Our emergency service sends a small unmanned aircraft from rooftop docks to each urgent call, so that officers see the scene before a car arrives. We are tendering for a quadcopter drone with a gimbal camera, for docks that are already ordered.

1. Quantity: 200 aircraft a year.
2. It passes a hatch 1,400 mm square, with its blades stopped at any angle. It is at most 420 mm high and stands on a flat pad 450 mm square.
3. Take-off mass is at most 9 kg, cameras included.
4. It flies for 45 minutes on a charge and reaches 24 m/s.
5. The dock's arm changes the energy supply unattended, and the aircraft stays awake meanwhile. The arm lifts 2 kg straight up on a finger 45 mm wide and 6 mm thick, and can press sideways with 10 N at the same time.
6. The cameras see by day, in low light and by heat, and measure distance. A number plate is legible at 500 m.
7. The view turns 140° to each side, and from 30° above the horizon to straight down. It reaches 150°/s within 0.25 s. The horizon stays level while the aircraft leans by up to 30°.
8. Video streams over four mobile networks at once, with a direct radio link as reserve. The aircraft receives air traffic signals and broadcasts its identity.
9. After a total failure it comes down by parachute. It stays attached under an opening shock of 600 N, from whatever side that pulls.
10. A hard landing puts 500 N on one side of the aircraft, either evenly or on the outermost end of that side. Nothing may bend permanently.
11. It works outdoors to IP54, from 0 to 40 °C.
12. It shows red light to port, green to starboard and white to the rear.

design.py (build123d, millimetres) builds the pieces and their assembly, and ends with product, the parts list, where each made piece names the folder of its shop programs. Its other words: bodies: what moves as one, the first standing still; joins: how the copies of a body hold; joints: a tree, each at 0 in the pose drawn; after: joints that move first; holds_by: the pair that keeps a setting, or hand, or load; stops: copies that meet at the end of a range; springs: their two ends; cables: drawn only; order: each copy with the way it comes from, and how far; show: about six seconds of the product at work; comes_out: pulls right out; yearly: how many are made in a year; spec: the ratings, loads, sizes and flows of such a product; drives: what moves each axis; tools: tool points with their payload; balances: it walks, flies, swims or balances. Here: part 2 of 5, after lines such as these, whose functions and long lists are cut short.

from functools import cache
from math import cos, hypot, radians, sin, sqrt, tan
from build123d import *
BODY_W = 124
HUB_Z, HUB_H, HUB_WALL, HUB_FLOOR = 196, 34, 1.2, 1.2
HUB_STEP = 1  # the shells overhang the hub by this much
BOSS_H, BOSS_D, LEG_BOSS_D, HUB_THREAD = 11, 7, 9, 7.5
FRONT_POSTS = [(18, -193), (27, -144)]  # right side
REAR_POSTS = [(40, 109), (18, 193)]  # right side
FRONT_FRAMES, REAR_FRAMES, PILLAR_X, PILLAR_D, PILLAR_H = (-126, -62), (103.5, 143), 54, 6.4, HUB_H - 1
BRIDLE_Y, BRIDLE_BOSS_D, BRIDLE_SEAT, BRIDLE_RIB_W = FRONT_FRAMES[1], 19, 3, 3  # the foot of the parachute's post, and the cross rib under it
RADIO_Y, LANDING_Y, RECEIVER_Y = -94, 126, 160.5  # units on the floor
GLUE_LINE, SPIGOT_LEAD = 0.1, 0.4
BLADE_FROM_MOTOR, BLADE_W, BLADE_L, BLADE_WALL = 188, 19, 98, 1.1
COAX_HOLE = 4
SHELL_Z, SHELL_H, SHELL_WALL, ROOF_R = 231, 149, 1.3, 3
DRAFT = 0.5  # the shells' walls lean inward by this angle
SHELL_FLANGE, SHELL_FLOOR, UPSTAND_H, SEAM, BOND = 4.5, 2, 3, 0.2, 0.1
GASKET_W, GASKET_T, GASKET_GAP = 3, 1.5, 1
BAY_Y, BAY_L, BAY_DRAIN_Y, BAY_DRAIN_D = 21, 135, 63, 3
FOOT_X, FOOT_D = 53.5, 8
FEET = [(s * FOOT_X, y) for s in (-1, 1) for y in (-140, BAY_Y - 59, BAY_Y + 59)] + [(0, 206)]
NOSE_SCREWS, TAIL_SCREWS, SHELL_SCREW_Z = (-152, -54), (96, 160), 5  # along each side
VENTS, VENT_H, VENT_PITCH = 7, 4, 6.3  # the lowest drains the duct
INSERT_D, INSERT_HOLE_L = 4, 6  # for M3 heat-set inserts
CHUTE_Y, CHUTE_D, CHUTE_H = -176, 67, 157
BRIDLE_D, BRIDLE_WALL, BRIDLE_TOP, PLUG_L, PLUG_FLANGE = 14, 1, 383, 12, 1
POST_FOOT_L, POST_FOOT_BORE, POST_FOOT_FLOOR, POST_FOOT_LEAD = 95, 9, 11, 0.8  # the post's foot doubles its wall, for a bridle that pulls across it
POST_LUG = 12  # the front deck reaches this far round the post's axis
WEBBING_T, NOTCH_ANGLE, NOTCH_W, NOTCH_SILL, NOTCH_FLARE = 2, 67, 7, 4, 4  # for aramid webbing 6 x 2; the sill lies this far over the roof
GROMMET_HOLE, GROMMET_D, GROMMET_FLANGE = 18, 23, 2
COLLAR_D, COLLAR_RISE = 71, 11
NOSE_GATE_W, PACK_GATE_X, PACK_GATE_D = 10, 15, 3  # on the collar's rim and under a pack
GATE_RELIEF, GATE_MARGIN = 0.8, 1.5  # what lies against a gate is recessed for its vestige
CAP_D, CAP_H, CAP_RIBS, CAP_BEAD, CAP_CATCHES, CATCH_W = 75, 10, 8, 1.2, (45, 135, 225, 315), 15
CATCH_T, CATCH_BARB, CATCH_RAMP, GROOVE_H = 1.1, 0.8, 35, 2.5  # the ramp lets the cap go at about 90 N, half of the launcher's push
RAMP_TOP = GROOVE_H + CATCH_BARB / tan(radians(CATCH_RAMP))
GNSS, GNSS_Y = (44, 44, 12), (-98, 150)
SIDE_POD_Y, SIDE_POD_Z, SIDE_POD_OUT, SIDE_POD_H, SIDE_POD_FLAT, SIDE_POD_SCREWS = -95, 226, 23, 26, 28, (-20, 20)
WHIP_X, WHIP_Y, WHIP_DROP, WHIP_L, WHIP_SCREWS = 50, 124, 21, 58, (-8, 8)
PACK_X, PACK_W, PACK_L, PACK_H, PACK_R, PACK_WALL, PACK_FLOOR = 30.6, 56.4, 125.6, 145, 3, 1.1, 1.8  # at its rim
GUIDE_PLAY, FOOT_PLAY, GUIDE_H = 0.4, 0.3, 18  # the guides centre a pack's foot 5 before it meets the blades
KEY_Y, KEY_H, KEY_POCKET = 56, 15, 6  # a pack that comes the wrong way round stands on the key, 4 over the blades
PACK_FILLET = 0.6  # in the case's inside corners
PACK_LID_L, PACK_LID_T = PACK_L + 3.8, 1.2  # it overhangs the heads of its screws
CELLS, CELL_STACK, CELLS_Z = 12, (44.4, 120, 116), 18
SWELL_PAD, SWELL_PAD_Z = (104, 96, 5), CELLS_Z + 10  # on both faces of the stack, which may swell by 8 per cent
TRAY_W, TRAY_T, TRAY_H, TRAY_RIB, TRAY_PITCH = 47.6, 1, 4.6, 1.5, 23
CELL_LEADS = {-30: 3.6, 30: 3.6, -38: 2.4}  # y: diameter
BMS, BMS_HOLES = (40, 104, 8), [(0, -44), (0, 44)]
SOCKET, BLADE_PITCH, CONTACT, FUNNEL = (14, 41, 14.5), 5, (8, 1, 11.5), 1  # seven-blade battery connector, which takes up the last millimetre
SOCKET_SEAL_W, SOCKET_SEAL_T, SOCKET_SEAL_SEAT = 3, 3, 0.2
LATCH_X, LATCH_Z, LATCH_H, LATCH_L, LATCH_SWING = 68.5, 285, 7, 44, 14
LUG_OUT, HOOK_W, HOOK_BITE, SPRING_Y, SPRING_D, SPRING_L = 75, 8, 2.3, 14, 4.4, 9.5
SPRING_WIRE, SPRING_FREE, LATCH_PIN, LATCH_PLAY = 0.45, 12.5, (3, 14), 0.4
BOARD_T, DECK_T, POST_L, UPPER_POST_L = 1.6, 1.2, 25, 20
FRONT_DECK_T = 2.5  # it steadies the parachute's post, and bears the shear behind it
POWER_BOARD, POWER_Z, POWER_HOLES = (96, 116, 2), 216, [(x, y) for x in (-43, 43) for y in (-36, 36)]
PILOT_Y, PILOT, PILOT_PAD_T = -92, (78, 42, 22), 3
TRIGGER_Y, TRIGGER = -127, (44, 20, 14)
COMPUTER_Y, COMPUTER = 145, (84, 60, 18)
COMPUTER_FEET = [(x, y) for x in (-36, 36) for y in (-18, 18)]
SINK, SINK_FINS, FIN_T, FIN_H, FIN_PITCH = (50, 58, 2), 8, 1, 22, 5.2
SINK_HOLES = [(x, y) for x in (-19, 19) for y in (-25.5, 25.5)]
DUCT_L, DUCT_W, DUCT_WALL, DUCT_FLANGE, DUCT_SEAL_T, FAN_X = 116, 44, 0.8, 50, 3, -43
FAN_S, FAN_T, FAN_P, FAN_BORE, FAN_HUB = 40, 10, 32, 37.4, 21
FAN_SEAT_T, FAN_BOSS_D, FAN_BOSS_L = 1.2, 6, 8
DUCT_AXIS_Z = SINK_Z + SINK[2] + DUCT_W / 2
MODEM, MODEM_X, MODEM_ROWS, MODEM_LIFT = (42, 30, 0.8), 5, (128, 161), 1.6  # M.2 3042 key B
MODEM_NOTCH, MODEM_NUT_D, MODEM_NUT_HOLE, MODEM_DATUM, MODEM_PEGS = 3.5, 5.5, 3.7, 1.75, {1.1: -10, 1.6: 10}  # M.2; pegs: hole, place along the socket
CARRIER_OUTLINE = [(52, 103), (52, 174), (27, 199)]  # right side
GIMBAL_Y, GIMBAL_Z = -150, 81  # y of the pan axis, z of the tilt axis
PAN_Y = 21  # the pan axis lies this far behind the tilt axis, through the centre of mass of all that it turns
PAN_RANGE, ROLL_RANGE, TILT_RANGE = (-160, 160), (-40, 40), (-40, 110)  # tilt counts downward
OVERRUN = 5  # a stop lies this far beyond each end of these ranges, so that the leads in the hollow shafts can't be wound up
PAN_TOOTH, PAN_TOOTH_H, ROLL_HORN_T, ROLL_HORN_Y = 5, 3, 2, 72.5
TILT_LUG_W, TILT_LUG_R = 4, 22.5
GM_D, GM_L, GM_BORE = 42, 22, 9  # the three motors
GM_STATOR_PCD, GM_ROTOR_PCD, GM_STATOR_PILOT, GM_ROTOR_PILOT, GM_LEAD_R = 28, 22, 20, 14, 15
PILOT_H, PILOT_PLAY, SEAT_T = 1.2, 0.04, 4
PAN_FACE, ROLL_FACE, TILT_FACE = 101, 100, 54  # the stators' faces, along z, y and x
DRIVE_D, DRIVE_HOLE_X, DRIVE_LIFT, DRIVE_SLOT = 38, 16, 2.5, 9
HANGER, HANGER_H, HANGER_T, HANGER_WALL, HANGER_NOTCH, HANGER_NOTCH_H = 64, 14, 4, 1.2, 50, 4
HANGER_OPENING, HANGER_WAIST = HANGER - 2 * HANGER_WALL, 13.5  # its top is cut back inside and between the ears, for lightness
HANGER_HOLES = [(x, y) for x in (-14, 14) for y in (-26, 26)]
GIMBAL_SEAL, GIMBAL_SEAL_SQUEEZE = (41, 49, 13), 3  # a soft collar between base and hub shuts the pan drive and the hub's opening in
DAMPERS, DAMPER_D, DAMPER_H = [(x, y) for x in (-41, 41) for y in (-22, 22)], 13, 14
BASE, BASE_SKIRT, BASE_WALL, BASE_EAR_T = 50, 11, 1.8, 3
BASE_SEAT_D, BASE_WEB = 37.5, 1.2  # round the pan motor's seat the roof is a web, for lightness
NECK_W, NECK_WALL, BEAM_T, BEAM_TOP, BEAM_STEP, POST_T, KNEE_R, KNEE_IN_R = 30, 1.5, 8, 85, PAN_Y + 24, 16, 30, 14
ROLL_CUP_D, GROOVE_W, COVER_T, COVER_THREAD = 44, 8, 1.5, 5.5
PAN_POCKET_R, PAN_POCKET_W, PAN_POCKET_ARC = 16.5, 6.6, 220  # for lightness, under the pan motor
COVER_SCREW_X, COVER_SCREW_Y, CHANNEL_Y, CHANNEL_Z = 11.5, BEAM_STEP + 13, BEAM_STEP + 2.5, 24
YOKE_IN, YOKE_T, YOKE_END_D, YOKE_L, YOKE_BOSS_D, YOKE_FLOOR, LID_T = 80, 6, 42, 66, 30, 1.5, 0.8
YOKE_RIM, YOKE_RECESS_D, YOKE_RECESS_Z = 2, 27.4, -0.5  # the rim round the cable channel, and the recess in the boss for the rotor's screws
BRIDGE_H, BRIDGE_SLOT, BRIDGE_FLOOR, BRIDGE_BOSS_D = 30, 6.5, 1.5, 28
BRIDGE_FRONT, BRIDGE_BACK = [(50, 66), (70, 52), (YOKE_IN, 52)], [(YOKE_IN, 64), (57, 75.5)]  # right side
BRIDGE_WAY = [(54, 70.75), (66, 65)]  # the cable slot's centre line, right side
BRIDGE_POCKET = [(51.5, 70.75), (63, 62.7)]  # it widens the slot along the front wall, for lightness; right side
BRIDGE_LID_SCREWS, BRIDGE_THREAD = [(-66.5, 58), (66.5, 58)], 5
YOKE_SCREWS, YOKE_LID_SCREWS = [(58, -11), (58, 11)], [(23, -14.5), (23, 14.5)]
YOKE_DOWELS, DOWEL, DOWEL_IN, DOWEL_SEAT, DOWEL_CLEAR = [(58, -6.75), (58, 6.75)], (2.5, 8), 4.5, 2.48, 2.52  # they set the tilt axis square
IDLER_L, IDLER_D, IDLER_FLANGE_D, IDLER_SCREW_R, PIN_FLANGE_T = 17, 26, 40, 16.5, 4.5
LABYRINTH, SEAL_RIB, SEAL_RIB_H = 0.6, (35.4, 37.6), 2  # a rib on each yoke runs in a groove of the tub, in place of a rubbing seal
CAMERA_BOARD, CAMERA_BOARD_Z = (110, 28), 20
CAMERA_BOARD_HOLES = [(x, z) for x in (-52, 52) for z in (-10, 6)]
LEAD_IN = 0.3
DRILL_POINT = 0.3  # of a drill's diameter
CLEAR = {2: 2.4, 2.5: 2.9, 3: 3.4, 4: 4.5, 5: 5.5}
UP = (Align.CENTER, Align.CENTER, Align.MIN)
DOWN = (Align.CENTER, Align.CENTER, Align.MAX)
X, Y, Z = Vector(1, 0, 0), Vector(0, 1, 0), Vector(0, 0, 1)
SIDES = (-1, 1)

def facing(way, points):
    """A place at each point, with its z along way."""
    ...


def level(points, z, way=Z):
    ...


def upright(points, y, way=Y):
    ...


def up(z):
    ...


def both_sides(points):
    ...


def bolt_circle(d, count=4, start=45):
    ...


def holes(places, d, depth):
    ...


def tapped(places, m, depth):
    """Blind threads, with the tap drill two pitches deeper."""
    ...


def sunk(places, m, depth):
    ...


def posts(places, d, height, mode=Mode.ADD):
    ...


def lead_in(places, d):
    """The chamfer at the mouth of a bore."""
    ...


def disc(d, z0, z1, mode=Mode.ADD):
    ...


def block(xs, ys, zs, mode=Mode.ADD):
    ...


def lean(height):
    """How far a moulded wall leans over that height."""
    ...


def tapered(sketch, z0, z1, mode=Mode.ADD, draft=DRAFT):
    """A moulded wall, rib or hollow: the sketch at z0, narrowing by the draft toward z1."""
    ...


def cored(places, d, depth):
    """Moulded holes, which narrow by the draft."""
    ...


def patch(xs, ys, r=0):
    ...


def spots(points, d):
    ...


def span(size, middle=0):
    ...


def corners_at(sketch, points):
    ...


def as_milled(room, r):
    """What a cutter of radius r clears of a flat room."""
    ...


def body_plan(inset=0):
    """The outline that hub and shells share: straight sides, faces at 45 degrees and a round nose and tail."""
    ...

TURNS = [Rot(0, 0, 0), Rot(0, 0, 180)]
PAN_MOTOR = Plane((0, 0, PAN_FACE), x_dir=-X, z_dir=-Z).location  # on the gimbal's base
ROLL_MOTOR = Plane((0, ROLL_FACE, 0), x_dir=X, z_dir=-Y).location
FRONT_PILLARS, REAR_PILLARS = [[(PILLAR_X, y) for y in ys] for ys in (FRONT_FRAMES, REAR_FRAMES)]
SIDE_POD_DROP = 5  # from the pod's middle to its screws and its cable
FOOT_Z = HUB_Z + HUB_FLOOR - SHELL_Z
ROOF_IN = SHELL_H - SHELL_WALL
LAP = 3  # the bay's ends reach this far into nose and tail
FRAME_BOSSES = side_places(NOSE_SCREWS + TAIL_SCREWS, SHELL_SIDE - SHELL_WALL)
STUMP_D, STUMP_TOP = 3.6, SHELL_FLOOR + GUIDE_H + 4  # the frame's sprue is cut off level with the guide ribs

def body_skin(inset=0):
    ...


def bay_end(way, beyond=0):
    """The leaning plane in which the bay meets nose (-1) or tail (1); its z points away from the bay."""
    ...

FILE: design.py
@cache
def bay_skin(inset=0):
    """Its ends step in under the edges of nose and tail, with room for a strip of foam."""
    with BuildPart() as skin:
        for step, beyond in ((0, 0), (SHELL_WALL + GASKET_GAP, LAP)):
            with BuildPart():
                add(body_skin(inset + step))
                for way in SIDES:
                    split(bisect_by=bay_end(way, beyond - inset), keep=Keep.BOTTOM)
    return skin.part


@cache
def make_lap_seal():
    """Foam tape round the bay's rear step."""
    with BuildPart() as seal:
        add(body_skin(SHELL_WALL + GASKET_GAP - GASKET_T))
        add(body_skin(SHELL_WALL + GASKET_GAP), mode=Mode.SUBTRACT)
        split(bisect_by=bay_end(1))
        split(bisect_by=bay_end(1, LAP), keep=Keep.BOTTOM)
        split(bisect_by=Plane.XY.offset(SHELL_FLOOR))
    return seal.part


def socket_ring(width):
    return patch(span(SOCKET[0] + 0.6 + 2 * width), span(SOCKET[1] + 0.6 + 2 * width), width)


@cache
def make_socket_seal():
    with BuildPart() as seal:  # between the bay's floor and the pack's manager
        extrude(socket_ring(SOCKET_SEAL_W), SOCKET_SEAL_T)
        extrude(socket_ring(0), SOCKET_SEAL_T, mode=Mode.SUBTRACT)
    return seal.part


@cache
def make_body_frame():
    """The rim on which the three shells stand, with the floor of the battery bay."""
    rim, top, board = SHELL_WALL + BOND, SHELL_FLOOR + UPSTAND_H, POWER_Z + POWER_BOARD[2] - SHELL_Z
    board_posts = [(x, BAY_Y + y) for x, y in POWER_HOLES]
    with BuildPart() as frame:
        tapered(body_plan(rim), 0, top)
        extrude(Pos(0, 0, SHELL_FLOOR) * body_plan(rim + SHELL_WALL), UPSTAND_H, dir=Z, mode=Mode.SUBTRACT)
        with BuildSketch():
            add(body_plan(SHELL_FLANGE))
            with Locations((0, BAY_Y)):
                Rectangle(BODY_W, BAY_L + 2 * LAP, mode=Mode.SUBTRACT)
            for x, y in FEET:  # a tab from each foot to the rim
                SlotCenterPoint((x * 1.2, y if x else y + FOOT_D), (x, y), FOOT_D + 2, mode=Mode.SUBTRACT)
            with Locations(*both_sides([(PACK_X, BAY_Y)])):
                Rectangle(SOCKET[0] + 0.6, SOCKET[1] + 0.6)
        extrude(amount=SHELL_FLOOR, mode=Mode.SUBTRACT)
        for s in SIDES:
            extrude(Pos(s * PACK_X, BAY_Y, SHELL_FLOOR) * socket_ring(SOCKET_SEAL_W + 0.2), SOCKET_SEAL_SEAT, dir=-Z, mode=Mode.SUBTRACT)
        cored(level(both_sides([(PACK_X + PACK_GATE_X, BAY_Y)]), SHELL_FLOOR), PACK_GATE_D + 2 * GATE_MARGIN, GATE_RELIEF)
        for way in SIDES:  # the bay's drains and ends cross the rim here
            block(span(BODY_W), [BAY_Y + way * y for y in (BAY_DRAIN_Y - BAY_DRAIN_D, BAY_L / 2 + LAP + SEAM)], (SHELL_FLOOR, top), Mode.SUBTRACT)
        for at in FRAME_BOSSES:
            x, y, _ = at.position
            face, back = (x + d * x / abs(x) for d in (lean(SHELL_SCREW_Z), -INSERT_HOLE_L - 1))
            tapered(patch((face, back), span(FOOT_D, y)), 0, SHELL_SCREW_Z + FOOT_D / 2)
        cored([at * Pos(0, 0, BOND) for at in FRAME_BOSSES], INSERT_D, INSERT_HOLE_L)
        tapered(spots(FEET, FOOT_D - 2 * lean(FOOT_Z)), 0, FOOT_Z)
        tapered(spots(FEET, FOOT_D - 2), SHELL_FLOOR, FOOT_Z + INSERT_HOLE_L + SHELL_WALL, Mode.SUBTRACT)
        cored(level(FEET, FOOT_Z, -Z), INSERT_D, INSERT_HOLE_L)
        tapered(spots(board_posts, 6.6), 0, board)
        cored(level(board_posts, board, -Z), 2.4, -board)
        tapered(spots([(0, BAY_Y)], STUMP_D), SHELL_FLOOR, STUMP_TOP)
        for turn in TURNS:
            with Locations(Pos(0, BAY_Y, SHELL_FLOOR) * turn):
                add(pack_guides())
    return frame.part


@cache
def pack_guides():
    """Ribs on the bay's floor whose sloping tops lead the foot of a pack to its socket."""
    w, l = (size / 2 - lean(PACK_H) + FOOT_PLAY for size in (PACK_W, PACK_L))
    ribs = [(Pos(PACK_X + w, y), BODY_W / 2 - SHELL_WALL - 0.3 - PACK_X - w) for y in (-45, 45)]
    ribs += [(Location((PACK_X - w, y), 180), PACK_X - w + 1) for y in (-45, 45)]
    ribs += [(Location((PACK_X + x, s * l), s * 90), BAY_L / 2 + LAP - SHELL_WALL - 0.3 - l) for x in (-15, 15) for s in SIDES]
    with BuildPart() as guides:
        for at, depth in ribs:
            with BuildPart(mode=Mode.PRIVATE) as rib:
                tapered(patch((0, depth), span(1.6)), 0, GUIDE_H + 4)
                split(bisect_by=Plane((0, 0, GUIDE_H), x_dir=Y, z_dir=(-4, 0, 1.7)), keep=Keep.BOTTOM)
            add(at * rib.part)
        tapered(patch(span(2, PACK_X), (KEY_Y, BAY_L / 2 + LAP - SHELL_WALL - 0.3)), 0, KEY_H)
    return guides.part


def side_openings(screws, vents=False):
    """What goes through both side walls: screw holes, and vents at the ends of the air duct."""
    with BuildPart() as openings:
        with BuildSketch(Plane.YZ):
            with Locations(*[(y, SHELL_SCREW_Z) for y in screws]):
                Circle(CLEAR[3] / 2)
            if vents:
                with Locations((COMPUTER_Y, DUCT_AXIS_Z - SHELL_Z)), GridLocations(0, VENT_PITCH, 1, VENTS):
                    SlotOverall(FAN_BORE, VENT_H)
        extrude(amount=BODY_W, both=True)
    return openings.part


def end_shell(way, openings, gnss_y):
    """What nose (-1) and tail (1) share: wall, roof and the cradle of a satellite receiver."""
    with BuildPart() as shell:
        add(body_skin())
        add(body_skin(SHELL_WALL), mode=Mode.SUBTRACT)
        split(bisect_by=bay_end(way, SEAM))
        add(openings, mode=Mode.SUBTRACT)
        block(span(GNSS[0] + 2.6), span(GNSS[1] + 2.6, gnss_y), (ROOF_IN - 2.5, ROOF_IN + 0.5))
        block(span(GNSS[0] + 0.4), span(GNSS[1] + 0.4, gnss_y), (ROOF_IN - 2.5, ROOF_IN), Mode.SUBTRACT)
    return shell.part


def bridle_notch(top, width=NOTCH_W):
    """Open at the top, so that the opening canopy lifts the bridle out. The origin is on the roof, in the launcher's axis."""
    flare = (top - NOTCH_SILL) * tan(radians(NOTCH_FLARE))
    with BuildPart() as notch:
        tapered(Rot(0, 0, NOTCH_ANGLE) * patch((CHUTE_D / 2 - 2, CAP_D / 2 + 1), span(width + 2 * flare)), top, NOTCH_SILL, draft=NOTCH_FLARE)
    return notch.part


@cache
def make_nose_shell():
    bore, r, top = CHUTE_D / 2 + 0.15, COLLAR_D / 2, SHELL_H + COLLAR_RISE
    foot, rim = (bore + lean(top - ROOF_IN), ROOF_IN), r - lean(COLLAR_RISE)
    with BuildPart() as collar:  # round the parachute launcher, with a groove for the cap's catches
        with BuildSketch(Plane.XZ):
            Polygon(foot, (r - CATCH_BARB, ROOF_IN), (r - CATCH_BARB, SHELL_H + GROOVE_H), (r, SHELL_H + RAMP_TOP), (rim, top - 1), (r - 0.7, top), (bore, top), align=None)
        revolve(axis=Axis.Z)
        with BuildSketch(Plane.XZ.rotated((0, 0, 75))):  # at the back it is whole, and leads the melt
            Polygon(foot, (r + 0.1, ROOF_IN), (rim + 0.05, top), (bore, top), align=None)
        revolve(axis=Axis.Z, revolution_arc=30)
    with BuildPart() as nose:
        add(end_shell(-1, side_openings(NOSE_SCREWS), GNSS_Y[0]))
        holes(level([(0, CHUTE_Y)], SHELL_H), 2 * bore + 0.5, SHELL_WALL)
        add(Pos(0, CHUTE_Y) * collar.part)
        add(Pos(0, CHUTE_Y, SHELL_H) * bridle_notch(COLLAR_RISE), mode=Mode.SUBTRACT)
        holes(level([(0, BRIDLE_Y)], SHELL_H), GROMMET_HOLE, SHELL_WALL)
    return nose.part


@cache
def make_tail_shell():
    return end_shell(1, side_openings(TAIL_SCREWS, vents=True), GNSS_Y[1])


CAP_LIFT = 4  # from the roof to the cap's skirt


@cache
def make_parachute_cap():
    """z = 0 is the roof."""
    r, barb, top = CAP_D / 2 - 0.3, COLLAR_D / 2 - CATCH_BARB + 0.2, CAP_LIFT + CAP_H
    bore, crest = r - CATCH_T, GROOVE_H + 0.2
    catches = [Rot(0, 0, angle - 90) * Pos(r, 0) for angle in CAP_CATCHES]
    with BuildPart() as cap:
        with BuildSketch(Plane.XZ) as section:
            Polygon((0, top), (0, top - SHELL_WALL), (CHUTE_D / 2, top - SHELL_WALL), (CHUTE_D / 2, COLLAR_RISE), (bore, COLLAR_RISE),
                    (bore, crest + (bore - barb) / tan(radians(CATCH_RAMP))), (barb, crest), (barb, crest - 0.6), (bore - 0.1, 0.5), (r, 0.5), (r, top), align=None)
            fillet(corners_at(section, [(r, top)]), 1.5)
            add(patch((r, r + CAP_BEAD / 2), (CAP_LIFT, CAP_LIFT + CAP_BEAD)))  # a bead along the skirt's edge
        revolve(axis=Axis.Z)
        with BuildSketch():  # the skirt is cut back, except for four catches
            Circle(CAP_D)
            with Locations(*catches):
                Rectangle(10, CATCH_W, mode=Mode.SUBTRACT)
        extrude(amount=CAP_LIFT, mode=Mode.SUBTRACT)
        with Locations(*[catch * Pos(0, s * (CATCH_W + 3) / 2) for catch in catches for s in SIDES]):  # slots let each catch spring
            Box(10, 3, COLLAR_RISE - 0.5, align=UP, mode=Mode.SUBTRACT)
        with PolarLocations(0, CAP_RIBS):
            with Locations((0, r / 2 + 3, top - 1.5)):
                Box(1.6, r - 6, 2.7, align=UP)
            with Locations((0, r, CAP_LIFT)):
                Box(1.6, 1.6, CAP_H + 1.2, align=UP)
        disc(16, top, top + 1.2)
        with BuildSketch(Plane.XY.offset(COLLAR_RISE)):  # the ledge is relieved over the collar's gate
            Rectangle(NOSE_GATE_W + 2 * GATE_MARGIN, r, align=(Align.CENTER, Align.MIN))
            Circle(bore, mode=Mode.INTERSECT)
        extrude(amount=GATE_RELIEF, mode=Mode.SUBTRACT)
        add(bridle_notch(NOTCH_SILL + WEBBING_T + 0.6, NOTCH_W + 2), mode=Mode.SUBTRACT)
    return cap.part


BRIDLE_FOOT = HUB_Z + BOSS_H - BRIDLE_SEAT
BRIDLE_L, PLUG_D = BRIDLE_TOP - BRIDLE_FOOT - 2 * PLUG_FLANGE, BRIDLE_D - 2 * BRIDLE_WALL - GLUE_LINE


@cache
def make_bridle_post():
    """Takes the opening shock down to the hub, past shell and launcher."""
    with BuildPart() as post:
        disc(BRIDLE_D, 0, BRIDLE_L)
        disc(BRIDLE_D - 2 * BRIDLE_WALL, 0, BRIDLE_L, Mode.SUBTRACT)
    return post.part


@cache
def make_post_plug():
    """Bonded into the top of the post."""
    with BuildPart() as plug:
        disc(BRIDLE_D, 0, PLUG_FLANGE)
        disc(PLUG_D, 0, PLUG_L)
        chamfer([plug.edges().group_by(Axis.Z)[k][0] for k in (0, -1)], LEAD_IN)
        holes([Pos(0, 0, PLUG_L)], 5, PLUG_L)
    return plug.part


@cache
def make_post_foot():
    """Bonded into the lower half of the post, where it is bent most."""
    with BuildPart() as foot:
        disc(BRIDLE_D, 0, PLUG_FLANGE)
        disc(PLUG_D, 0, POST_FOOT_L)
        chamfer(foot.edges().group_by(Axis.Z)[0], LEAD_IN)
        chamfer(foot.edges().group_by(Axis.Z)[-1], POST_FOOT_LEAD)
        disc(POST_FOOT_BORE, POST_FOOT_FLOOR, POST_FOOT_L, Mode.SUBTRACT)
        with Locations(up(POST_FOOT_FLOOR)):
            Cone(0, POST_FOOT_BORE / 2, DRILL_POINT * POST_FOOT_BORE, align=DOWN, mode=Mode.SUBTRACT)
        holes([up(POST_FOOT_FLOOR)], 5, POST_FOOT_FLOOR)
    return foot.part


BAY = Pos(0, BAY_Y, SHELL_Z)
LATCH = Pos(LATCH_X, 0, LATCH_Z - SHELL_Z)  # on the bay
LATCH_WALL = BODY_W / 2 - lean(LATCH.position.Z + LATCH_H / 2) - LATCH_X
HOOK_Y = HOOK_W / 2 - LATCH_L / 2
HOOK_WINDOW = span(HOOK_W + 5, HOOK_Y - 1.5)
LUG_BELOW, LUG_ABOVE, LUG_W = 4.3, 3.3, 14
LUGS_H = LUG_BELOW + LATCH_H + LUG_ABOVE
BAY_DRAINS = [at for s in SIDES for at in facing(s * X, [(s * BODY_W / 2, way * BAY_DRAIN_Y, SHELL_FLOOR + BAY_DRAIN_D / 2) for way in SIDES])]
LATCH_PIN_HOLES = [turn * LATCH * Pos(0, 0, LATCH_H + LUG_ABOVE) for turn in TURNS]


@cache
def bay_moulding():
    """A sleeve with a mouth in its roof for each pack."""
    out = LUG_OUT - LATCH_X
    with BuildPart() as lugs:  # in the latch's coordinates
        for z0, z1 in ((-LUG_BELOW, -0.3), (LATCH_H + 0.3, LATCH_H + LUG_ABOVE)):
            with BuildSketch(Plane.YZ.offset(LATCH_WALL - 0.5)), Locations((0, (z0 + z1) / 2)):
                Rectangle(LUG_W, z1 - z0)
            extrude(amount=out - LATCH_WALL + 0.5, taper=DRAFT)
        posts(facing(X, [(LATCH_WALL - 0.5, SPRING_Y, LATCH_H / 2)]), 3, 2.5)  # peg for the spring
    with BuildPart() as bay:
        add(Pos(0, -BAY_Y) * bay_skin())
        add(Pos(0, -BAY_Y) * bay_skin(SHELL_WALL), mode=Mode.SUBTRACT)
        for s in SIDES:  # its ends stand on the frame's floor
            block(span(BODY_W - 2 * SHELL_WALL), (s * (BAY_L / 2 - 2 * SHELL_WALL), s * BAY_L), (0, SHELL_FLOOR), Mode.SUBTRACT)
        block(span(2 * PACK_X - PACK_W - 2 * GUIDE_PLAY), span(BAY_L - 4), (SHELL_H - 2.8, SHELL_H - 0.5))  # bar between the mouths
        for s in SIDES:
            mouth = patch(span(PACK_W + 2 * GUIDE_PLAY, s * PACK_X), span(PACK_LID_L + 2 * GUIDE_PLAY), PACK_R)
            extrude(Pos(0, 0, SHELL_H) * mouth, 3, dir=-Z, mode=Mode.SUBTRACT)
            block((s * PACK_X, s * BODY_W), [s * y for y in HOOK_WINDOW], span(LATCH_H + 0.6, LATCH.position.Z + LATCH_H / 2), Mode.SUBTRACT)
        for turn in TURNS:
            add(turn * LATCH * lugs.part)
    return bay.part


@cache
def make_battery_bay():
    with BuildPart() as bay:
        add(bay_moulding())
        holes(LATCH_PIN_HOLES, LATCH_PIN[0], LUGS_H)
        holes(BAY_DRAINS, BAY_DRAIN_D, 2 * SHELL_WALL)
    return bay.part


@cache
def make_battery_latch():
    """A rocker: the dock presses its tail, and the hook leaves the pack's notch."""
    tip, end = PACK_X + PACK_W / 2 - HOOK_BITE - LATCH_X, LATCH_L / 2
    heel = (LATCH_WALL + end * sin(radians(LATCH_SWING))) / cos(radians(LATCH_SWING))
    with BuildPart() as latch:
        with BuildSketch() as top:
            Polygon((tip, -end), (4.5, -end), (4.5, end), (heel, end), (-2.5, 6), (-2.5, -8), (LATCH_WALL, -9.5), (LATCH_WALL, HOOK_W - end), (tip, HOOK_W - end), align=None)
            fillet(corners_at(top, [(4.5, -end), (4.5, end)]), 3)
        extrude(amount=LATCH_H)
        chamfer(latch.edges().group_by(Axis.X)[0].sort_by(Axis.Z)[-1], 5.5, 3.2, reference=latch.faces().sort_by(Axis.X)[0])  # the pack rides down this ramp
        holes(level([(0, 0)], LATCH_H), LATCH_PIN[0] + 0.3, LATCH_H)
        holes(facing(-X, [(LATCH_WALL, SPRING_Y, LATCH_H / 2)]), SPRING_D + 0.8, SPRING_L)
    return latch.part


@cache
def make_latch_spring():
    with BuildPart() as spring:
        disc(SPRING_D, 0, SPRING_L)
        disc(SPRING_D - 2 * SPRING_WIRE, 0, SPRING_L, Mode.SUBTRACT)
    return spring.part


PACK_ROOM = (PACK_W - 2 * PACK_WALL, PACK_L - 2 * PACK_WALL)
PAD_Z, PAD_T = CELLS_Z + CELL_STACK[2], 4
LID_LIP, LIP_GAP, LIP_WALL = PACK_H - PAD_Z - PAD_T + 1, 1.15, 0.9  # its ribs press the pad by 1
LID_SCREWS = [at for s in SIDES for at in upright(both_sides([(8, -3)]), s * PACK_L / 2, s * Y)]  # from the case's rim


CASE_HOLES = [Pos(0, 0, PACK_H) * at for at in LID_SCREWS]
CATCH_Z = LATCH_Z - SHELL_Z - SHELL_FLOOR - LATCH_PLAY  # top of the bar that the latch hooks over
CHANNEL, CHANNEL_TOP = (HOOK_WINDOW[0] - 0.5, HOOK_WINDOW[1] + 0.5), CATCH_Z + LATCH_H + 1.5
SWELL_NOTCH, SWELL_NOTCH_H, PAD_R = (CHANNEL[0] - 2, CHANNEL[1] + 2), CHANNEL_TOP + 2 - SWELL_PAD_Z, 3


@cache
def pack_skin(inset=0, floor=0):
    """With a channel in its outer side for the latch's hook, and a pocket in one end for the bay's key."""
    channel = PACK_W / 2 - HOOK_BITE - 0.2 - inset
    with BuildPart() as hollows:
        tapered(patch((channel - lean(CATCH_Z), PACK_W), (CHANNEL[0] - inset, CHANNEL[1] + inset)), 0, CHANNEL_TOP + inset)
        tapered(patch(span(KEY_POCKET + 2 * inset), (KEY_Y - 0.6 - inset, PACK_L)), 0, KEY_H + 0.5 + inset)
        fillet(hollows.edges().filter_by_position(Axis.Z, 1, PACK_H), PACK_FILLET + inset)
    with BuildPart() as skin:
        tapered(patch(span(PACK_W - 2 * inset), span(PACK_L - 2 * inset), PACK_R - inset), PACK_H, floor)
        if inset:
            fillet(skin.edges().group_by(Axis.Z)[0], PACK_FILLET)
        else:
            chamfer(skin.edges().group_by(Axis.Z)[0], 1.5)
        add(hollows.part, mode=Mode.SUBTRACT)
        if inset:
            fillet(skin.edges(Select.NEW), PACK_FILLET)
    return skin.part

@cache
def pack_moulding():
    wall = PACK_W / 2 - lean(PACK_H) - 0.2
    with BuildPart() as case:
        add(pack_skin())
        add(pack_skin(PACK_WALL, PACK_FLOOR), mode=Mode.SUBTRACT)
        block((PACK_W / 2 - HOOK_BITE - 0.5, PACK_W / 2), CHANNEL, (CATCH_Z - 2.5, CATCH_Z))
        for s in SIDES:  # ledges under the tray of the cells, and ribs beside it
            for y in (-2 * TRAY_PITCH, 0, 2 * TRAY_PITCH):
                tapered(patch((s * (BMS[0] / 2 + 0.5), s * wall), span(1.5, y)), PACK_FLOOR, CELLS_Z - TRAY_H)
                tapered(patch((s * (TRAY_W / 2 + 0.1), s * wall), span(1.5, y)), PACK_FLOOR, CELLS_Z)
        extrude(socket_ring(SOCKET_SEAL_W + 1), PACK_FLOOR, dir=Z, mode=Mode.SUBTRACT)
        sunk(level(BMS_HOLES, 0, -Z), 2.5, PACK_FLOOR)
    return case.part


@cache
def make_pack_case():
    with BuildPart() as case:
        add(pack_moulding())
        holes(CASE_HOLES, CLEAR[2], PACK_WALL + 0.5)
    return case.part


def lip_ring(outer, inner):
    """A band between two distances from the inside of the case's rim."""
    def outline(inset):
        return patch(*[span(size - 2 * inset) for size in PACK_ROOM], max(PACK_R - PACK_WALL - inset, 0))

    return outline(outer) - outline(inner)


@cache
def make_lid_seal():
    """Foam tape round the lid's lip, under the screws, so that rain stays out of the pack."""
    with BuildPart() as seal:
        extrude(Pos(0, 0, -LID_LIP) * lip_ring(LIP_GAP - GASKET_T, LIP_GAP), LAP, dir=Z)
    return seal.part


@cache
def make_pack_lid():
    """With the handle that the dock grips; z = 0 is the case's rim. Four screws carry the pack."""
    with BuildPart() as lid:
        with BuildSketch():
            RectangleRounded(PACK_W, PACK_LID_L, PACK_R)
        extrude(amount=PACK_LID_T)
        chamfer(lid.edges().group_by(Axis.Z)[-1], 0.5)
        with BuildSketch():  # the lip, and ribs on the pad
            add(lip_ring(LIP_GAP, LIP_GAP + LIP_WALL))
            with GridLocations(16, 0, 2, 1):
                Rectangle(1.2, PACK_ROOM[1] - 2 * LIP_GAP - LIP_WALL)
        extrude(amount=-LID_LIP)
        with BuildSketch(), GridLocations(16, PACK_ROOM[1] - 7.3, 2, 2):  # bosses for the screws
            Rectangle(5.5, 7)
        extrude(amount=LAP - LID_LIP)
        holes(LID_SCREWS, 1.7, 7.5)
        with BuildSketch(Plane.YZ) as handle:
            Polygon((-42, 1), (42, 1), (30, 15), (-30, 15), align=None)
            fillet(handle.vertices().group_by(Axis.Y)[-1], 8)
            with Locations((0, 6.5)):
                SlotOverall(56, 8, mode=Mode.SUBTRACT)
        extrude(amount=3, both=True)
    return lid.part


def foam_pad(size, t):
    with BuildPart() as pad:
        with BuildSketch():
            RectangleRounded(*size, PAD_R)
        extrude(amount=t)
    return pad.part


@cache
def make_cell_pad():
    return foam_pad((CELL_STACK[0] - 2, CELL_STACK[1] - 2), PAD_T)


@cache
def make_swell_pad():
    """With a notch for the latch's channel."""
    l, h, t = SWELL_PAD
    with BuildPart() as pad:
        add(foam_pad((l, h), t))
        block(SWELL_NOTCH, (-h / 2, SWELL_NOTCH_H - h / 2), (0, t), Mode.SUBTRACT)
    return pad.part


@cache
def make_cell_tray():
    """Bears every cell along its whole edge."""
    with BuildPart() as tray:
        with BuildSketch():
            RectangleRounded(TRAY_W, CELL_STACK[1], 1)
            for y, d in CELL_LEADS.items():
                with Locations((0, y)):
                    Circle(d / 2 + 0.7, mode=Mode.SUBTRACT)
        extrude(amount=-TRAY_T)
        with BuildSketch():
            with GridLocations(CELL_STACK[0], 0, 2, 1):
                Rectangle(TRAY_RIB, CELL_STACK[1])
            with GridLocations(0, TRAY_PITCH, 1, 5):
                Rectangle(CELL_STACK[0], TRAY_RIB)
        extrude(amount=-TRAY_H)
    return tray.part


@cache
def make_pilot_pad():
    return foam_pad((PILOT[0] - 4, PILOT[1] - 4), PILOT_PAD_T)  # damps the flight controller


@cache
def make_side_pod():
    """Radome of a link antenna; x = 0 is the hub's side."""
    def outline(inset):
        out, flat = SIDE_POD_OUT - inset, SIDE_POD_FLAT / 2 - inset * 0.4
        with BuildSketch() as sketch:
            Polygon((0, -flat - out), (out, -flat), (out, flat), (0, flat + out), align=None)
            fillet(sketch.vertices().group_by(Axis.X)[-1], 4 - inset)
        return sketch.sketch

    screws = facing(-X, [(0, y, -SIDE_POD_DROP) for y in SIDE_POD_SCREWS])
    with BuildPart() as pod:
        extrude(outline(0), SIDE_POD_H / 2, both=True)
        chamfer([e for e in pod.edges().filter_by(Plane.XY) if e.center().X > 1], 1)
        extrude(outline(BLADE_WALL), SIDE_POD_H / 2 - BLADE_WALL, both=True, mode=Mode.SUBTRACT)
        with Locations(*screws):
            Cylinder(3.2, 13, align=DOWN)
        for y in SIDE_POD_SCREWS:
            block((0, 13), span(2, y), (-SIDE_POD_H / 2 + 1, -SIDE_POD_DROP))
        holes(screws, 2.3, 10)
        block((0, HUB_STEP + SEAM), span(BODY_W), (HUB_Z + HUB_H - SIDE_POD_Z, SIDE_POD_H), Mode.SUBTRACT)  # clears the shell
    return pod.part


WHIP_SEAT = Plane((-1.5, 0, -WHIP_DROP), x_dir=Y, z_dir=(-1, 0, -1)).location


@cache
def make_whip_mount():
    with BuildPart() as mount:
        with BuildSketch(Plane.XZ) as side:
            Polygon((-5, 0), (-5, 3.5 - WHIP_DROP), (2, -3.5 - WHIP_DROP), (6, -3.5 - WHIP_DROP), (6, 0), align=None)
            fillet(corners_at(side, [(6, -WHIP_DROP)]), 2)
        extrude(amount=5, both=True)
        with BuildSketch():
            SlotCenterToCenter(2 * WHIP_SCREWS[1], 7, rotation=90)
        extrude(amount=-11)
        holes(level([(0, y) for y in WHIP_SCREWS], 0), 2.3, 9.5)
        holes(level([(0.5, 0)], 0), COAX_HOLE + 2, WHIP_DROP - 4.5)
        holes([WHIP_SEAT], 5.1, 5)
    return mount.part


# ---------------------------------------------------------------- decks, boards and cooling

def plate(right_side, t, cuts):
    """A flat piece from the right half of its outline, with round holes: (diameter, places)."""
    with BuildPart() as flat:
        with BuildSketch() as outline:
            Polygon(*right_side, *[(-x, y) for x, y in reversed(right_side)], align=None)
            fillet(outline.vertices(), 3)
            for d, places in cuts:
                with Locations(*places):
                    Circle(d / 2, mode=Mode.SUBTRACT)
        extrude(amount=t)
    return flat.part


TRIGGER_HOLES = both_sides([(TRIGGER[0] / 2 - 3, TRIGGER_Y)])
DECK_SIDE = BODY_W / 2 - SHELL_FLANGE - 0.3  # just inside the body frame
UNDER_SOCKETS = [(0, LANDING_Y), (0, RECEIVER_Y + 8)]


@cache
def make_front_deck():
    front, back = FRONT_FRAMES[0] - 5, FRONT_FRAMES[1] + 3.5
    return plate([(23, -199), (33, -150), (45, front), (DECK_SIDE, front), (DECK_SIDE, back), (2 * POST_LUG, back), (POST_LUG, BRIDLE_Y + POST_LUG)], FRONT_DECK_T,
                 [(CLEAR[3], both_sides(FRONT_POSTS + FRONT_PILLARS) + TRIGGER_HOLES), (34, [(0, CHUTE_Y)]), (BRIDLE_D + 0.2, [(0, BRIDLE_Y)]),
                  (22, [(0, -144)]), (26, both_sides([(20, PILOT_Y)]))])


@cache
def make_rear_deck():
    """Lies under the modem carrier, with holes for its standoffs and the two sockets on its underside."""
    front, back = REAR_FRAMES[0] - 3.5, REAR_FRAMES[1] + 4
    return plate([(DECK_SIDE, front), (DECK_SIDE, back), (44, back + 5), (44, 176)], DECK_T,
                 [(CLEAR[3], both_sides(REAR_PILLARS)), (7, both_sides(REAR_POSTS[:1])), (12, UNDER_SOCKETS), (20, both_sides([(14, sum(MODEM_ROWS) / 2 + 2)]))])


@cache
def make_computer_deck():
    return plate([(16, 176), (32, 162), (32, 103), (44, 103), (44, 170), (21, 198)], DECK_T,
                 [(CLEAR[3], both_sides(REAR_POSTS) + [(x, COMPUTER_Y + y) for x, y in COMPUTER_FEET]), (14, [(0, 186)])])


MODEM_SEATS = [Location((0, y, BOARD_T), (0, 0, a)) for y in MODEM_ROWS for a in (0, 180)]  # on the carrier


def on_seats(x, y=0):
    return [tuple((seat * Pos(x, y)).position)[:2] for seat in MODEM_SEATS]


MODEM_NUTS = on_seats(MODEM_X + MODEM[0])


@cache
def make_modem_carrier():
    return plate(CARRIER_OUTLINE, BOARD_T, [(3.2, both_sides(REAR_POSTS)), (MODEM_NUT_HOLE, MODEM_NUTS),
                                            *[(d, on_seats(MODEM_X + MODEM_DATUM, y)) for d, y in MODEM_PEGS.items()]])


@cache
def make_power_board():
    w, l, t = POWER_BOARD
    return plate([(w / 2, -l / 2), (w / 2, l / 2)], t, [(3.2, POWER_HOLES)])


@cache
def make_camera_board():
    w, h = CAMERA_BOARD
    return plate([(w / 2, -h / 2), (w / 2, h / 2)], BOARD_T, [(2.2, [(x, -z) for x, z in CAMERA_BOARD_HOLES])])


DRIVE_HOLES = both_sides([(DRIVE_HOLE_X, 0)])


@cache
def make_gimbal_drive_board():
    with BuildPart() as board:
        with BuildSketch():
            Circle(DRIVE_D / 2)
            with Locations((0, DRIVE_D / 2)):  # the cables of the hollow shaft pass here
                SlotCenterToCenter(DRIVE_D, DRIVE_SLOT, rotation=90, mode=Mode.SUBTRACT)
            with Locations(*DRIVE_HOLES):
                Circle(1.35, mode=Mode.SUBTRACT)
        extrude(amount=BOARD_T)
    return board.part


def sink_section():
    with BuildSketch() as section:
        Rectangle(SINK[1], SINK[2], align=(Align.CENTER, Align.MIN))
        with GridLocations(FIN_PITCH, 0, SINK_FINS, 1):
            Rectangle(FIN_T, SINK[2] + FIN_H, align=(Align.CENTER, Align.MIN))
    return section.sketch


@cache
def make_heat_sink():
    with BuildPart() as sink:
        extrude(Plane.YZ * sink_section(), SINK[0] / 2, both=True)
        holes(level(SINK_HOLES, SINK[2]), CLEAR[3], SINK[2])
    return sink.part


FAN_HOLES = [(a * FAN_P / 2, b * FAN_P / 2) for a in SIDES for b in SIDES]
DUCT_ENDS = [turn * Plane((DUCT_L / 2, 0, DUCT_W / 2), x_dir=Y, z_dir=(1, 0, lean(1))).location for turn in TURNS]  # they lean as the tail's walls do
FAN_SEAT = Plane((FAN_X, 0, DUCT_W / 2), x_dir=-Y, z_dir=-X).location  # on the duct


@cache
def make_air_duct():
    """Keeps rain off the boards: air crosses the tail from louvre to louvre, through fan and fins. It is bedded on the heat sink in sealant."""
    bore = DUCT_W - 2 * DUCT_WALL
    with BuildPart() as duct:
        block(span(DUCT_L - 1), span(DUCT_W), (0, DUCT_W))
        block(span(SINK[0]), span(SINK[1]), (0, 3))
        with Locations(*DUCT_ENDS):
            Box(DUCT_FLANGE, DUCT_FLANGE, 1.2, align=DOWN)
        block(span(BODY_W), span(bore), span(bore, DUCT_W / 2), Mode.SUBTRACT)
        block((FAN_X, FAN_X + FAN_SEAT_T), span(bore + 1), span(bore + 1, DUCT_W / 2))
        posts([FAN_SEAT * Pos(x, y, -FAN_BOSS_L) for x, y in FAN_HOLES], FAN_BOSS_D, FAN_BOSS_L)
        block(span(SINK[0] - 4), span(bore + 1), (FIN_H + 1, FIN_H + 1 + DUCT_WALL))  # baffle over the fins
        block((2 - SINK[0] / 2, 2 + DUCT_WALL - SINK[0] / 2), span(bore + 1), (FIN_H + 1, DUCT_W))
        holes([FAN_SEAT], FAN_BORE, FAN_SEAT_T)
        holes([FAN_SEAT * Pos(x, y) for x, y in FAN_HOLES], 2.3, FAN_BOSS_L)
        block(span(SINK[0] + 0.4), span(FIN_PITCH * (SINK_FINS - 1) + FIN_T + 0.6), (0, DUCT_WALL), Mode.SUBTRACT)
        holes(level(SINK_HOLES, 3), CLEAR[3], 3)
        holes(level([(FAN_X - 2, 0)], DUCT_WALL), 4, DUCT_WALL)  # the fan's lead is potted in here
    return duct.part


@cache
def make_duct_seal():
    with BuildPart() as seal:
        with BuildSketch():
            RectangleRounded(DUCT_FLANGE, DUCT_FLANGE, 2)
            Rectangle(DUCT_W - 2 * DUCT_WALL, DUCT_W - 2 * DUCT_WALL, mode=Mode.SUBTRACT)
        extrude(amount=DUCT_SEAL_T)
    return seal.part


# ---------------------------------------------------------------- gimbal

STATOR_HOLES, ROTOR_HOLES = bolt_circle(GM_STATOR_PCD), bolt_circle(GM_ROTOR_PCD)
BEHIND = Rot(0, 180, 0)  # from a stator's face, away from its motor
LEAD_HOLE, LINER_GRIP = 5, 0.08


def stator_seat(motor):
    """Pilot bore, screw holes and lead hole in the wall that a gimbal motor is screwed to."""
    holes([motor], GM_STATOR_PILOT, SEAT_T)
    lead_in([motor], GM_STATOR_PILOT)
    holes([motor * Pos(x, y) for x, y in STATOR_HOLES], CLEAR[2.5], SEAT_T)
    holes([motor * Pos(0, -GM_LEAD_R)], LEAD_HOLE, SEAT_T)


def rotor_pilot(place):
    """The spigot that centres a link on a gimbal motor's rotor."""
    r = (GM_ROTOR_PILOT - PILOT_PLAY) / 2
    posts([place], 2 * r, PILOT_H - LEAD_IN)
    with Locations(place * Pos(0, 0, PILOT_H)):
        Cone(r, r - LEAD_IN, LEAD_IN, align=DOWN)


@cache
def make_gimbal_hanger():
    """Screwed under the hub; its skirt shields the pan drive. z = 0 is the hub's underside."""
    with BuildPart() as hanger:
        with BuildSketch() as top:
            RectangleRounded(HANGER, HANGER, 4)
            x, y = DAMPERS[-1]
            RectangleRounded(2 * x + 10, 2 * y + 10, 5)
            offset(amount=3.2)
            offset(amount=-3.2, mode=Mode.REPLACE)
            with Locations(*both_sides([(x + 5, 0)])):
                RectangleRounded(2 * HANGER_WAIST, 2 * y - 10, 6.2, mode=Mode.SUBTRACT)
        extrude(amount=-HANGER_T)
        with BuildSketch():
            RectangleRounded(HANGER, HANGER, 4)
            RectangleRounded(HANGER - 2 * HANGER_WALL, HANGER - 2 * HANGER_WALL, 3.2, mode=Mode.SUBTRACT)
        extrude(amount=-HANGER_H)
        block(span(HANGER_NOTCH), span(HANGER + 1), (-HANGER_H, HANGER_NOTCH_H - HANGER_H), Mode.SUBTRACT)
        extrude(patch(span(HANGER_OPENING), span(DRIVE_D + 6), 6.2), HANGER_T, dir=-Z, mode=Mode.SUBTRACT)
        disc(GIMBAL_SEAL[1] + 2, -HANGER_T, 0, Mode.SUBTRACT)
        holes(level(HANGER_HOLES + DAMPERS, 0), 3, HANGER_T)
    return hanger.part


@cache
def make_gimbal_seal():
    return make_ring(*GIMBAL_SEAL[:2], 0, GIMBAL_SEAL[2])


BASE_EAR_TOP, BASE_RIM, BASE_ROOF = HUB_Z - HANGER_T - DAMPER_H - GIMBAL_Z, PAN_FACE - BASE_SKIRT, PAN_FACE + SEAT_T - BASE_WEB
PAN_STOP, ROLL_STOP, TILT_STOPS = PAN_RANGE[1] + OVERRUN, ROLL_RANGE[1] + OVERRUN, (TILT_RANGE[0] - OVERRUN, TILT_RANGE[1] + OVERRUN)
PAN_LUG_W = 2 * ((BASE / 2 - BASE_WALL) * sin(radians(PAN_STOP)) + PAN_TOOTH / 2 * cos(radians(PAN_STOP)))
ROLL_HORN_Z = (BRIDGE_H / 2 + LID_T + NECK_W / 2 * sin(radians(ROLL_STOP))) / cos(radians(ROLL_STOP))


@cache
def make_gimbal_base():
    with BuildPart() as base:
        with BuildSketch(Plane.XY.offset(BASE_RIM)):
            RectangleRounded(BASE, BASE, 8)
        extrude(amount=BASE_SKIRT + SEAT_T)
        with BuildSketch(Plane.XY.offset(BASE_EAR_TOP)):  # ears under the dampers
            x, y = DAMPERS[-1]
            RectangleRounded(2 * x + 12, 2 * y + 12, 6)
            with Locations(*both_sides([(x + 6, 0)])):
                RectangleRounded(2 * (x + 5 - BASE / 2), 2 * y - 12, 8, mode=Mode.SUBTRACT)
        extrude(amount=-BASE_EAR_T)
        extrude(Pos(0, 0, BASE_ROOF) * patch(*[span(BASE - 2 * BASE_WALL)] * 2, 6.5), BASE_ROOF - BASE_RIM, dir=-Z, mode=Mode.SUBTRACT)
        disc(BASE_SEAT_D, PAN_FACE, BASE_ROOF)
        block(span(PAN_TOOTH), (-BASE / 2, BASE_WALL - BASE / 2), (BASE_RIM - PAN_TOOTH_H, BASE_RIM))  # the pan stop
        posts(level(DRIVE_HOLES, PAN_FACE + SEAT_T), 5.5, DRIVE_LIFT)
        stator_seat(PAN_MOTOR)
        holes(level(DRIVE_HOLES, PAN_FACE + SEAT_T + DRIVE_LIFT), 2.5, SEAT_T + DRIVE_LIFT)
        holes(level(DAMPERS, BASE_EAR_TOP), CLEAR[3], BASE_EAR_T)
    return base.part


PAN_ROTOR, ROLL_ROTOR, POST_BACK = PAN_FACE - GM_L, ROLL_FACE - GM_L, ROLL_FACE + POST_T
BEAM_UNDER = PAN_ROTOR - BEAM_T
PAN_ROTOR_HOLES = level([(x, PAN_Y + y) for x, y in ROTOR_HOLES], BEAM_UNDER, -Z)
COVER_TOP_HOLES = level(both_sides([(COVER_SCREW_X, COVER_SCREW_Y)]), BEAM_TOP)
CUP_SCREWS = upright(DRIVE_HOLES, POST_BACK + COVER_T)  # they hold the roll drive as well as the cover


def knee(grow=0, low=0):
    """The pan arm from the side, without its two round ends."""
    with BuildSketch(Plane.YZ) as side:
        Polygon((BEAM_STEP, BEAM_TOP + grow), (BEAM_STEP, BEAM_UNDER), (ROLL_FACE, BEAM_UNDER), (ROLL_FACE, low), (POST_BACK + grow, low), (POST_BACK + grow, BEAM_TOP + grow), align=None)
        fillet(corners_at(side, [(POST_BACK, BEAM_TOP)]), KNEE_R + grow)
        fillet(corners_at(side, [(ROLL_FACE, BEAM_UNDER)]), KNEE_IN_R)
    return side.sketch


def neck_end(d, length):
    """A round end and the neck that runs from it along y."""
    with BuildSketch() as end:
        Circle(d / 2)
        Rectangle(NECK_W, length, align=(Align.CENTER, Align.MIN))
        fillet(corners_at(end, both_sides([(NECK_W / 2, sqrt(d**2 - NECK_W**2) / 2)])), 8)
    return end.sketch


POST_PLANE = Plane((0, POST_BACK, 0), x_dir=X, z_dir=-Y)


@cache
def make_pan_arm():
    """Reaches from the pan motor over the head and down to the roll motor. The cable channel is."""
    channel, pocket_line = NECK_W - 2 * NECK_WALL, CenterArc((0, PAN_Y), PAN_POCKET_R, 270 - PAN_POCKET_ARC / 2, PAN_POCKET_ARC)
    with BuildSketch() as trough:
        add(patch(span(channel), (CHANNEL_Y, POST_BACK + 5)))
        with Locations(*both_sides([(NECK_W / 2, COVER_SCREW_Y)])):  # bosses for the cover's screws
            SlotCenterToCenter(NECK_W - 2 * COVER_SCREW_X, 5.5, mode=Mode.SUBTRACT)
    with BuildPart() as arm:
        extrude(knee(), NECK_W / 2, both=True)
        extrude(Pos(0, PAN_Y, BEAM_UNDER) * neck_end(GM_D, BEAM_STEP - PAN_Y), BEAM_T, dir=Z)
        extrude(POST_PLANE * neck_end(ROLL_CUP_D, CHANNEL_Z), POST_T, dir=-Y)
        with BuildSketch(Plane.YZ) as horn:  # the bridge meets it at both ends of the roll
            add(patch((ROLL_HORN_Y, ROLL_FACE), (ROLL_HORN_Z, ROLL_HORN_Z + ROLL_HORN_T)))
            add(patch((ROLL_FACE, POST_BACK), (CHANNEL_Z, BEAM_UNDER - KNEE_IN_R)))
            fillet(corners_at(horn, [(ROLL_FACE, ROLL_HORN_Z + z) for z in (0, ROLL_HORN_T)]), 8.3)
        extrude(amount=NECK_W / 2, both=True)
        rotor_pilot(Pos(0, PAN_Y, PAN_ROTOR))
        with BuildSketch(Plane.XY.offset(BEAM_UNDER + NECK_WALL)):
            add(as_milled(trough.sketch, 3.2))
            with Locations((0, CHANNEL_Y)):
                SlotCenterToCenter(2 * (CHANNEL_Y - PAN_Y), GROOVE_W, rotation=90)
            SlotArc(pocket_line, PAN_POCKET_W)
        extrude(amount=POST_T, mode=Mode.SUBTRACT)
        with BuildSketch(POST_PLANE):
            with Locations((0, CHANNEL_Z)):
                RectangleRounded(channel, BEAM_TOP, 3.2, align=(Align.CENTER, Align.MIN))
        extrude(amount=POST_T - NECK_WALL, mode=Mode.SUBTRACT)
        with BuildSketch(POST_PLANE) as cup:
            Circle(ROLL_CUP_D / 2 - NECK_WALL)
            Rectangle(GROOVE_W, CHANNEL_Z + 1, align=(Align.CENTER, Align.MIN))
        extrude(amount=POST_T - SEAT_T - DRIVE_LIFT, mode=Mode.SUBTRACT)
        with BuildSketch() as floor:
            add(cup.sketch_local)
            with Locations(*both_sides([(DRIVE_HOLE_X + 4, 0)])):
                SlotCenterToCenter(8, 5.5, mode=Mode.SUBTRACT)
            fillet([v for v in floor.vertices() if abs(v.X) > DRIVE_HOLE_X + 1], 2.2)
        extrude(POST_PLANE * floor.sketch, POST_T - SEAT_T, dir=-Y, mode=Mode.SUBTRACT)
        stator_seat(ROLL_MOTOR)
        holes(upright(DRIVE_HOLES, ROLL_FACE, -Y), 2.5, SEAT_T + DRIVE_LIFT)
        sunk(PAN_ROTOR_HOLES, 2.5, BEAM_T)
        tapped(COVER_TOP_HOLES, 2.5, COVER_THREAD)
    return arm.part


@cache
def make_pan_cover():
    with BuildPart() as cover:
        extrude(knee(COVER_T), NECK_W / 2, both=True)
        with BuildSketch(Plane.YZ) as arm:
            Polygon((0, BEAM_TOP), (0, -GM_D), (POST_BACK, -GM_D), (POST_BACK, BEAM_TOP), align=None)
            fillet(corners_at(arm, [(POST_BACK, BEAM_TOP)]), KNEE_R - 0.3)  # the cover bears on the flats, clear of the knee
        extrude(amount=NECK_W, both=True, mode=Mode.SUBTRACT)
        block(span(PAN_LUG_W), (PAN_Y + GM_D / 2 + 1, BEAM_STEP + 5), (BEAM_TOP, BASE_RIM - LABYRINTH))  # meets the base's tooth at both ends of the pan
        extrude(POST_PLANE * neck_end(ROLL_CUP_D, CHANNEL_Z), COVER_T, dir=Y)
        with Locations(*upright([(0, 0)], POST_BACK + COVER_T)):
            Cone(DRIVE_HOLE_X - 3, DRIVE_HOLE_X - 6, 1, align=UP)
        posts(upright(DRIVE_HOLES, ROLL_FACE + SEAT_T + DRIVE_LIFT + BOARD_T), 5.5, POST_T - SEAT_T - DRIVE_LIFT - BOARD_T)
        holes([at * Pos(0, 0, COVER_T) for at in COVER_TOP_HOLES], CLEAR[2.5], COVER_T)
        holes(CUP_SCREWS, CLEAR[2.5], POST_T)
    return cover.part


def bridge_outline():
    right = BRIDGE_FRONT + BRIDGE_BACK
    with BuildSketch() as top:
        Polygon(*right, *[(-x, y) for x, y in reversed(right)], align=None)
        fillet(corners_at(top, both_sides([BRIDGE_FRONT[0], BRIDGE_BACK[1]])), 14)
        fillet(corners_at(top, both_sides([BRIDGE_FRONT[1]])), 6)
    return top.sketch


def bridge_end_holes(points):
    return [at for s in SIDES for at in facing(s * X, [(s * YOKE_IN, y, z) for y, z in points])]


BRIDGE_SLOT_BACK = ROLL_ROTOR - SEAT_T
BRIDGE_RUN = (Vector(*BRIDGE_WAY[1]) - Vector(*BRIDGE_WAY[0])).normalized()
BRIDGE_EXIT = Vector(*BRIDGE_WAY[1]) + BRIDGE_RUN * ((YOKE_IN - BRIDGE_WAY[1][0]) / BRIDGE_RUN.X)
BRIDGE_BORES = [Plane((s * (BRIDGE_EXIT.X + 2 * BRIDGE_RUN.X), BRIDGE_EXIT.Y + 2 * BRIDGE_RUN.Y, 0), z_dir=(s * BRIDGE_RUN.X, BRIDGE_RUN.Y, 0)).location for s in SIDES]
BRIDGE_BORE_D, BRIDGE_BORE_L, BRIDGE_LINER_L = 8, 17.5, 10  # the leads' plugs pass the liner
BRIDGE_SPOT_D, BRIDGE_SPOT_L = 8.5, 4.2  # a spot face lets the drill start square
BRIDGE_ACCESS, BRIDGE_ACCESS_D = upright(ROTOR_HOLES, BRIDGE_FRONT[0][1], -Y), 5.2  # the rotor screws go in through these


@cache
def make_yoke_bridge():
    """Joins the two yoke arms behind the head."""
    way = [(-x, y) for x, y in reversed(BRIDGE_WAY)] + BRIDGE_WAY
    with BuildPart() as bridge:
        extrude(bridge_outline(), BRIDGE_H / 2, both=True)
        posts(upright([(0, 0)], BRIDGE_SLOT_BACK), BRIDGE_BOSS_D, SEAT_T)
        rotor_pilot(*upright([(0, 0)], ROLL_ROTOR))
        with BuildSketch(Plane.XY.offset(BRIDGE_FLOOR - BRIDGE_H / 2)):
            with BuildLine():
                Polyline(*way)
                offset(amount=BRIDGE_SLOT / 2)
            make_face()
            for s in SIDES:
                start, end = [Vector(s * x, y) for x, y in BRIDGE_POCKET]
                SlotCenterPoint((start + end) / 2, end, BRIDGE_SLOT)
        extrude(amount=BRIDGE_H, dir=Z, mode=Mode.SUBTRACT)
        holes(upright([(0, 0)], ROLL_ROTOR + PILOT_H), GM_BORE, SEAT_T + PILOT_H + 1)
        holes(upright(ROTOR_HOLES, ROLL_ROTOR), CLEAR[2.5], SEAT_T + 1)
        holes(BRIDGE_ACCESS, BRIDGE_ACCESS_D, 3)
        holes(BRIDGE_BORES, BRIDGE_SPOT_D, BRIDGE_SPOT_L)
        holes(BRIDGE_BORES, BRIDGE_BORE_D, BRIDGE_BORE_L)
        tapped(bridge_end_holes(YOKE_SCREWS), 3, 6)
        holes(bridge_end_holes(YOKE_DOWELS), DOWEL_SEAT, DOWEL_IN + 1)
        tapped(level(BRIDGE_LID_SCREWS, BRIDGE_H / 2), 2.5, BRIDGE_THREAD)
    return bridge.part


@cache
def make_bridge_cover():
    with BuildPart() as cover:
        extrude(bridge_outline(), LID_T, dir=Z)
        holes(level(BRIDGE_LID_SCREWS, LID_T), CLEAR[2.5], LID_T)
    return cover.part


def yoke_outline():
    """x runs back from the tilt axis."""
    with BuildSketch() as side:
        Circle(YOKE_END_D / 2)
        with Locations((YOKE_L - 3, BRIDGE_H / 2 - 3), (YOKE_L - 3, 3 - BRIDGE_H / 2)):
            Circle(3)
        lean = (YOKE_END_D - BRIDGE_H) / 2 / (YOKE_L - 3)
        rim = [(lean * r + x, y + r * sqrt(1 - lean**2)) for x, y, r in ((0, 0, YOKE_END_D / 2), (YOKE_L - 3, BRIDGE_H / 2 - 3, 3))]
        Polygon(*[(x, -y) for x, y in rim], (YOKE_L, 3 - BRIDGE_H / 2), (YOKE_L, BRIDGE_H / 2 - 3), *reversed(rim), align=None)
    return side.sketch


YOKE_BOSS_H = YOKE_IN - TILT_FACE - GM_L


@cache
def make_yoke_arm():
    """The same on both sides."""
    with BuildSketch() as channel:
        add(yoke_outline())
        offset(amount=-YOKE_RIM)
        add(patch((YOKE_L * 3 / 4, YOKE_L), span(YOKE_END_D)), mode=Mode.SUBTRACT)
        for x, y in YOKE_LID_SCREWS:  # bosses for the cover's screws
            SlotCenterPoint((x, 2 * y), (x, y), 5.5, mode=Mode.SUBTRACT)
    with BuildPart() as arm:
        extrude(yoke_outline(), YOKE_T, dir=Z)
        disc(YOKE_BOSS_D, -YOKE_BOSS_H, 0)
        rotor_pilot(*level([(0, 0)], -YOKE_BOSS_H, -Z))
        with BuildSketch() as rib:  # of the labyrinth, with the lug that stops the tilt
            Circle(SEAL_RIB[1] / 2)
            Rectangle(TILT_LUG_R, TILT_LUG_W, align=(Align.MIN, Align.CENTER))
            fillet(corners_at(rib, [(SEAL_RIB[1] / 2, s * TILT_LUG_W / 2) for s in SIDES]), 1.1)
            Circle(SEAL_RIB[0] / 2, mode=Mode.SUBTRACT)
        extrude(amount=-SEAL_RIB_H)
        with BuildSketch(Plane.XY.offset(YOKE_FLOOR)):
            add(as_milled(channel.sketch, 3.2))
            with Locations((BRIDGE_EXIT.Y / 2 + 1, 0)):
                SlotCenterToCenter(BRIDGE_EXIT.Y, GROOVE_W)
        extrude(amount=YOKE_T, mode=Mode.SUBTRACT)
        with BuildSketch():
            with Locations((BRIDGE_EXIT.Y - 2, 0)):
                SlotCenterToCenter(6, 7)
        extrude(amount=YOKE_FLOOR, mode=Mode.SUBTRACT)
        disc(YOKE_RECESS_D, YOKE_RECESS_Z, YOKE_FLOOR, Mode.SUBTRACT)
        holes(level([(0, 0)], YOKE_FLOOR), GM_BORE, 2 * YOKE_T)
        holes(level(ROTOR_HOLES, YOKE_FLOOR), CLEAR[2.5], 2 * YOKE_T)
        holes(level(YOKE_SCREWS, YOKE_T), CLEAR[3], YOKE_T)
        holes(level(YOKE_DOWELS, YOKE_T), DOWEL_CLEAR, YOKE_T)
        holes(level(YOKE_LID_SCREWS, YOKE_T), 2.5, YOKE_T)
    return arm.part


@cache
def make_yoke_cover():
    with BuildPart() as cover:
        extrude(yoke_outline(), LID_T, dir=Z)
        holes(level(YOKE_SCREWS, LID_T), CLEAR[3], LID_T)
        holes(level(YOKE_LID_SCREWS, LID_T), CLEAR[2.5], LID_T)
    return cover.part


IDLER_SCREWS = both_sides([(IDLER_SCREW_R, 0)])
IDLER_BORE, IDLER_THROAT, IDLER_LINER_L, PIN_SHOULDER_D, BEARING_GRIP = 18.4, 16, 8.5, 14.4, 0.01
BEARING_PLAY = 0.02  # the bearing is pressed onto its pin, then slid into the housing with retaining compound
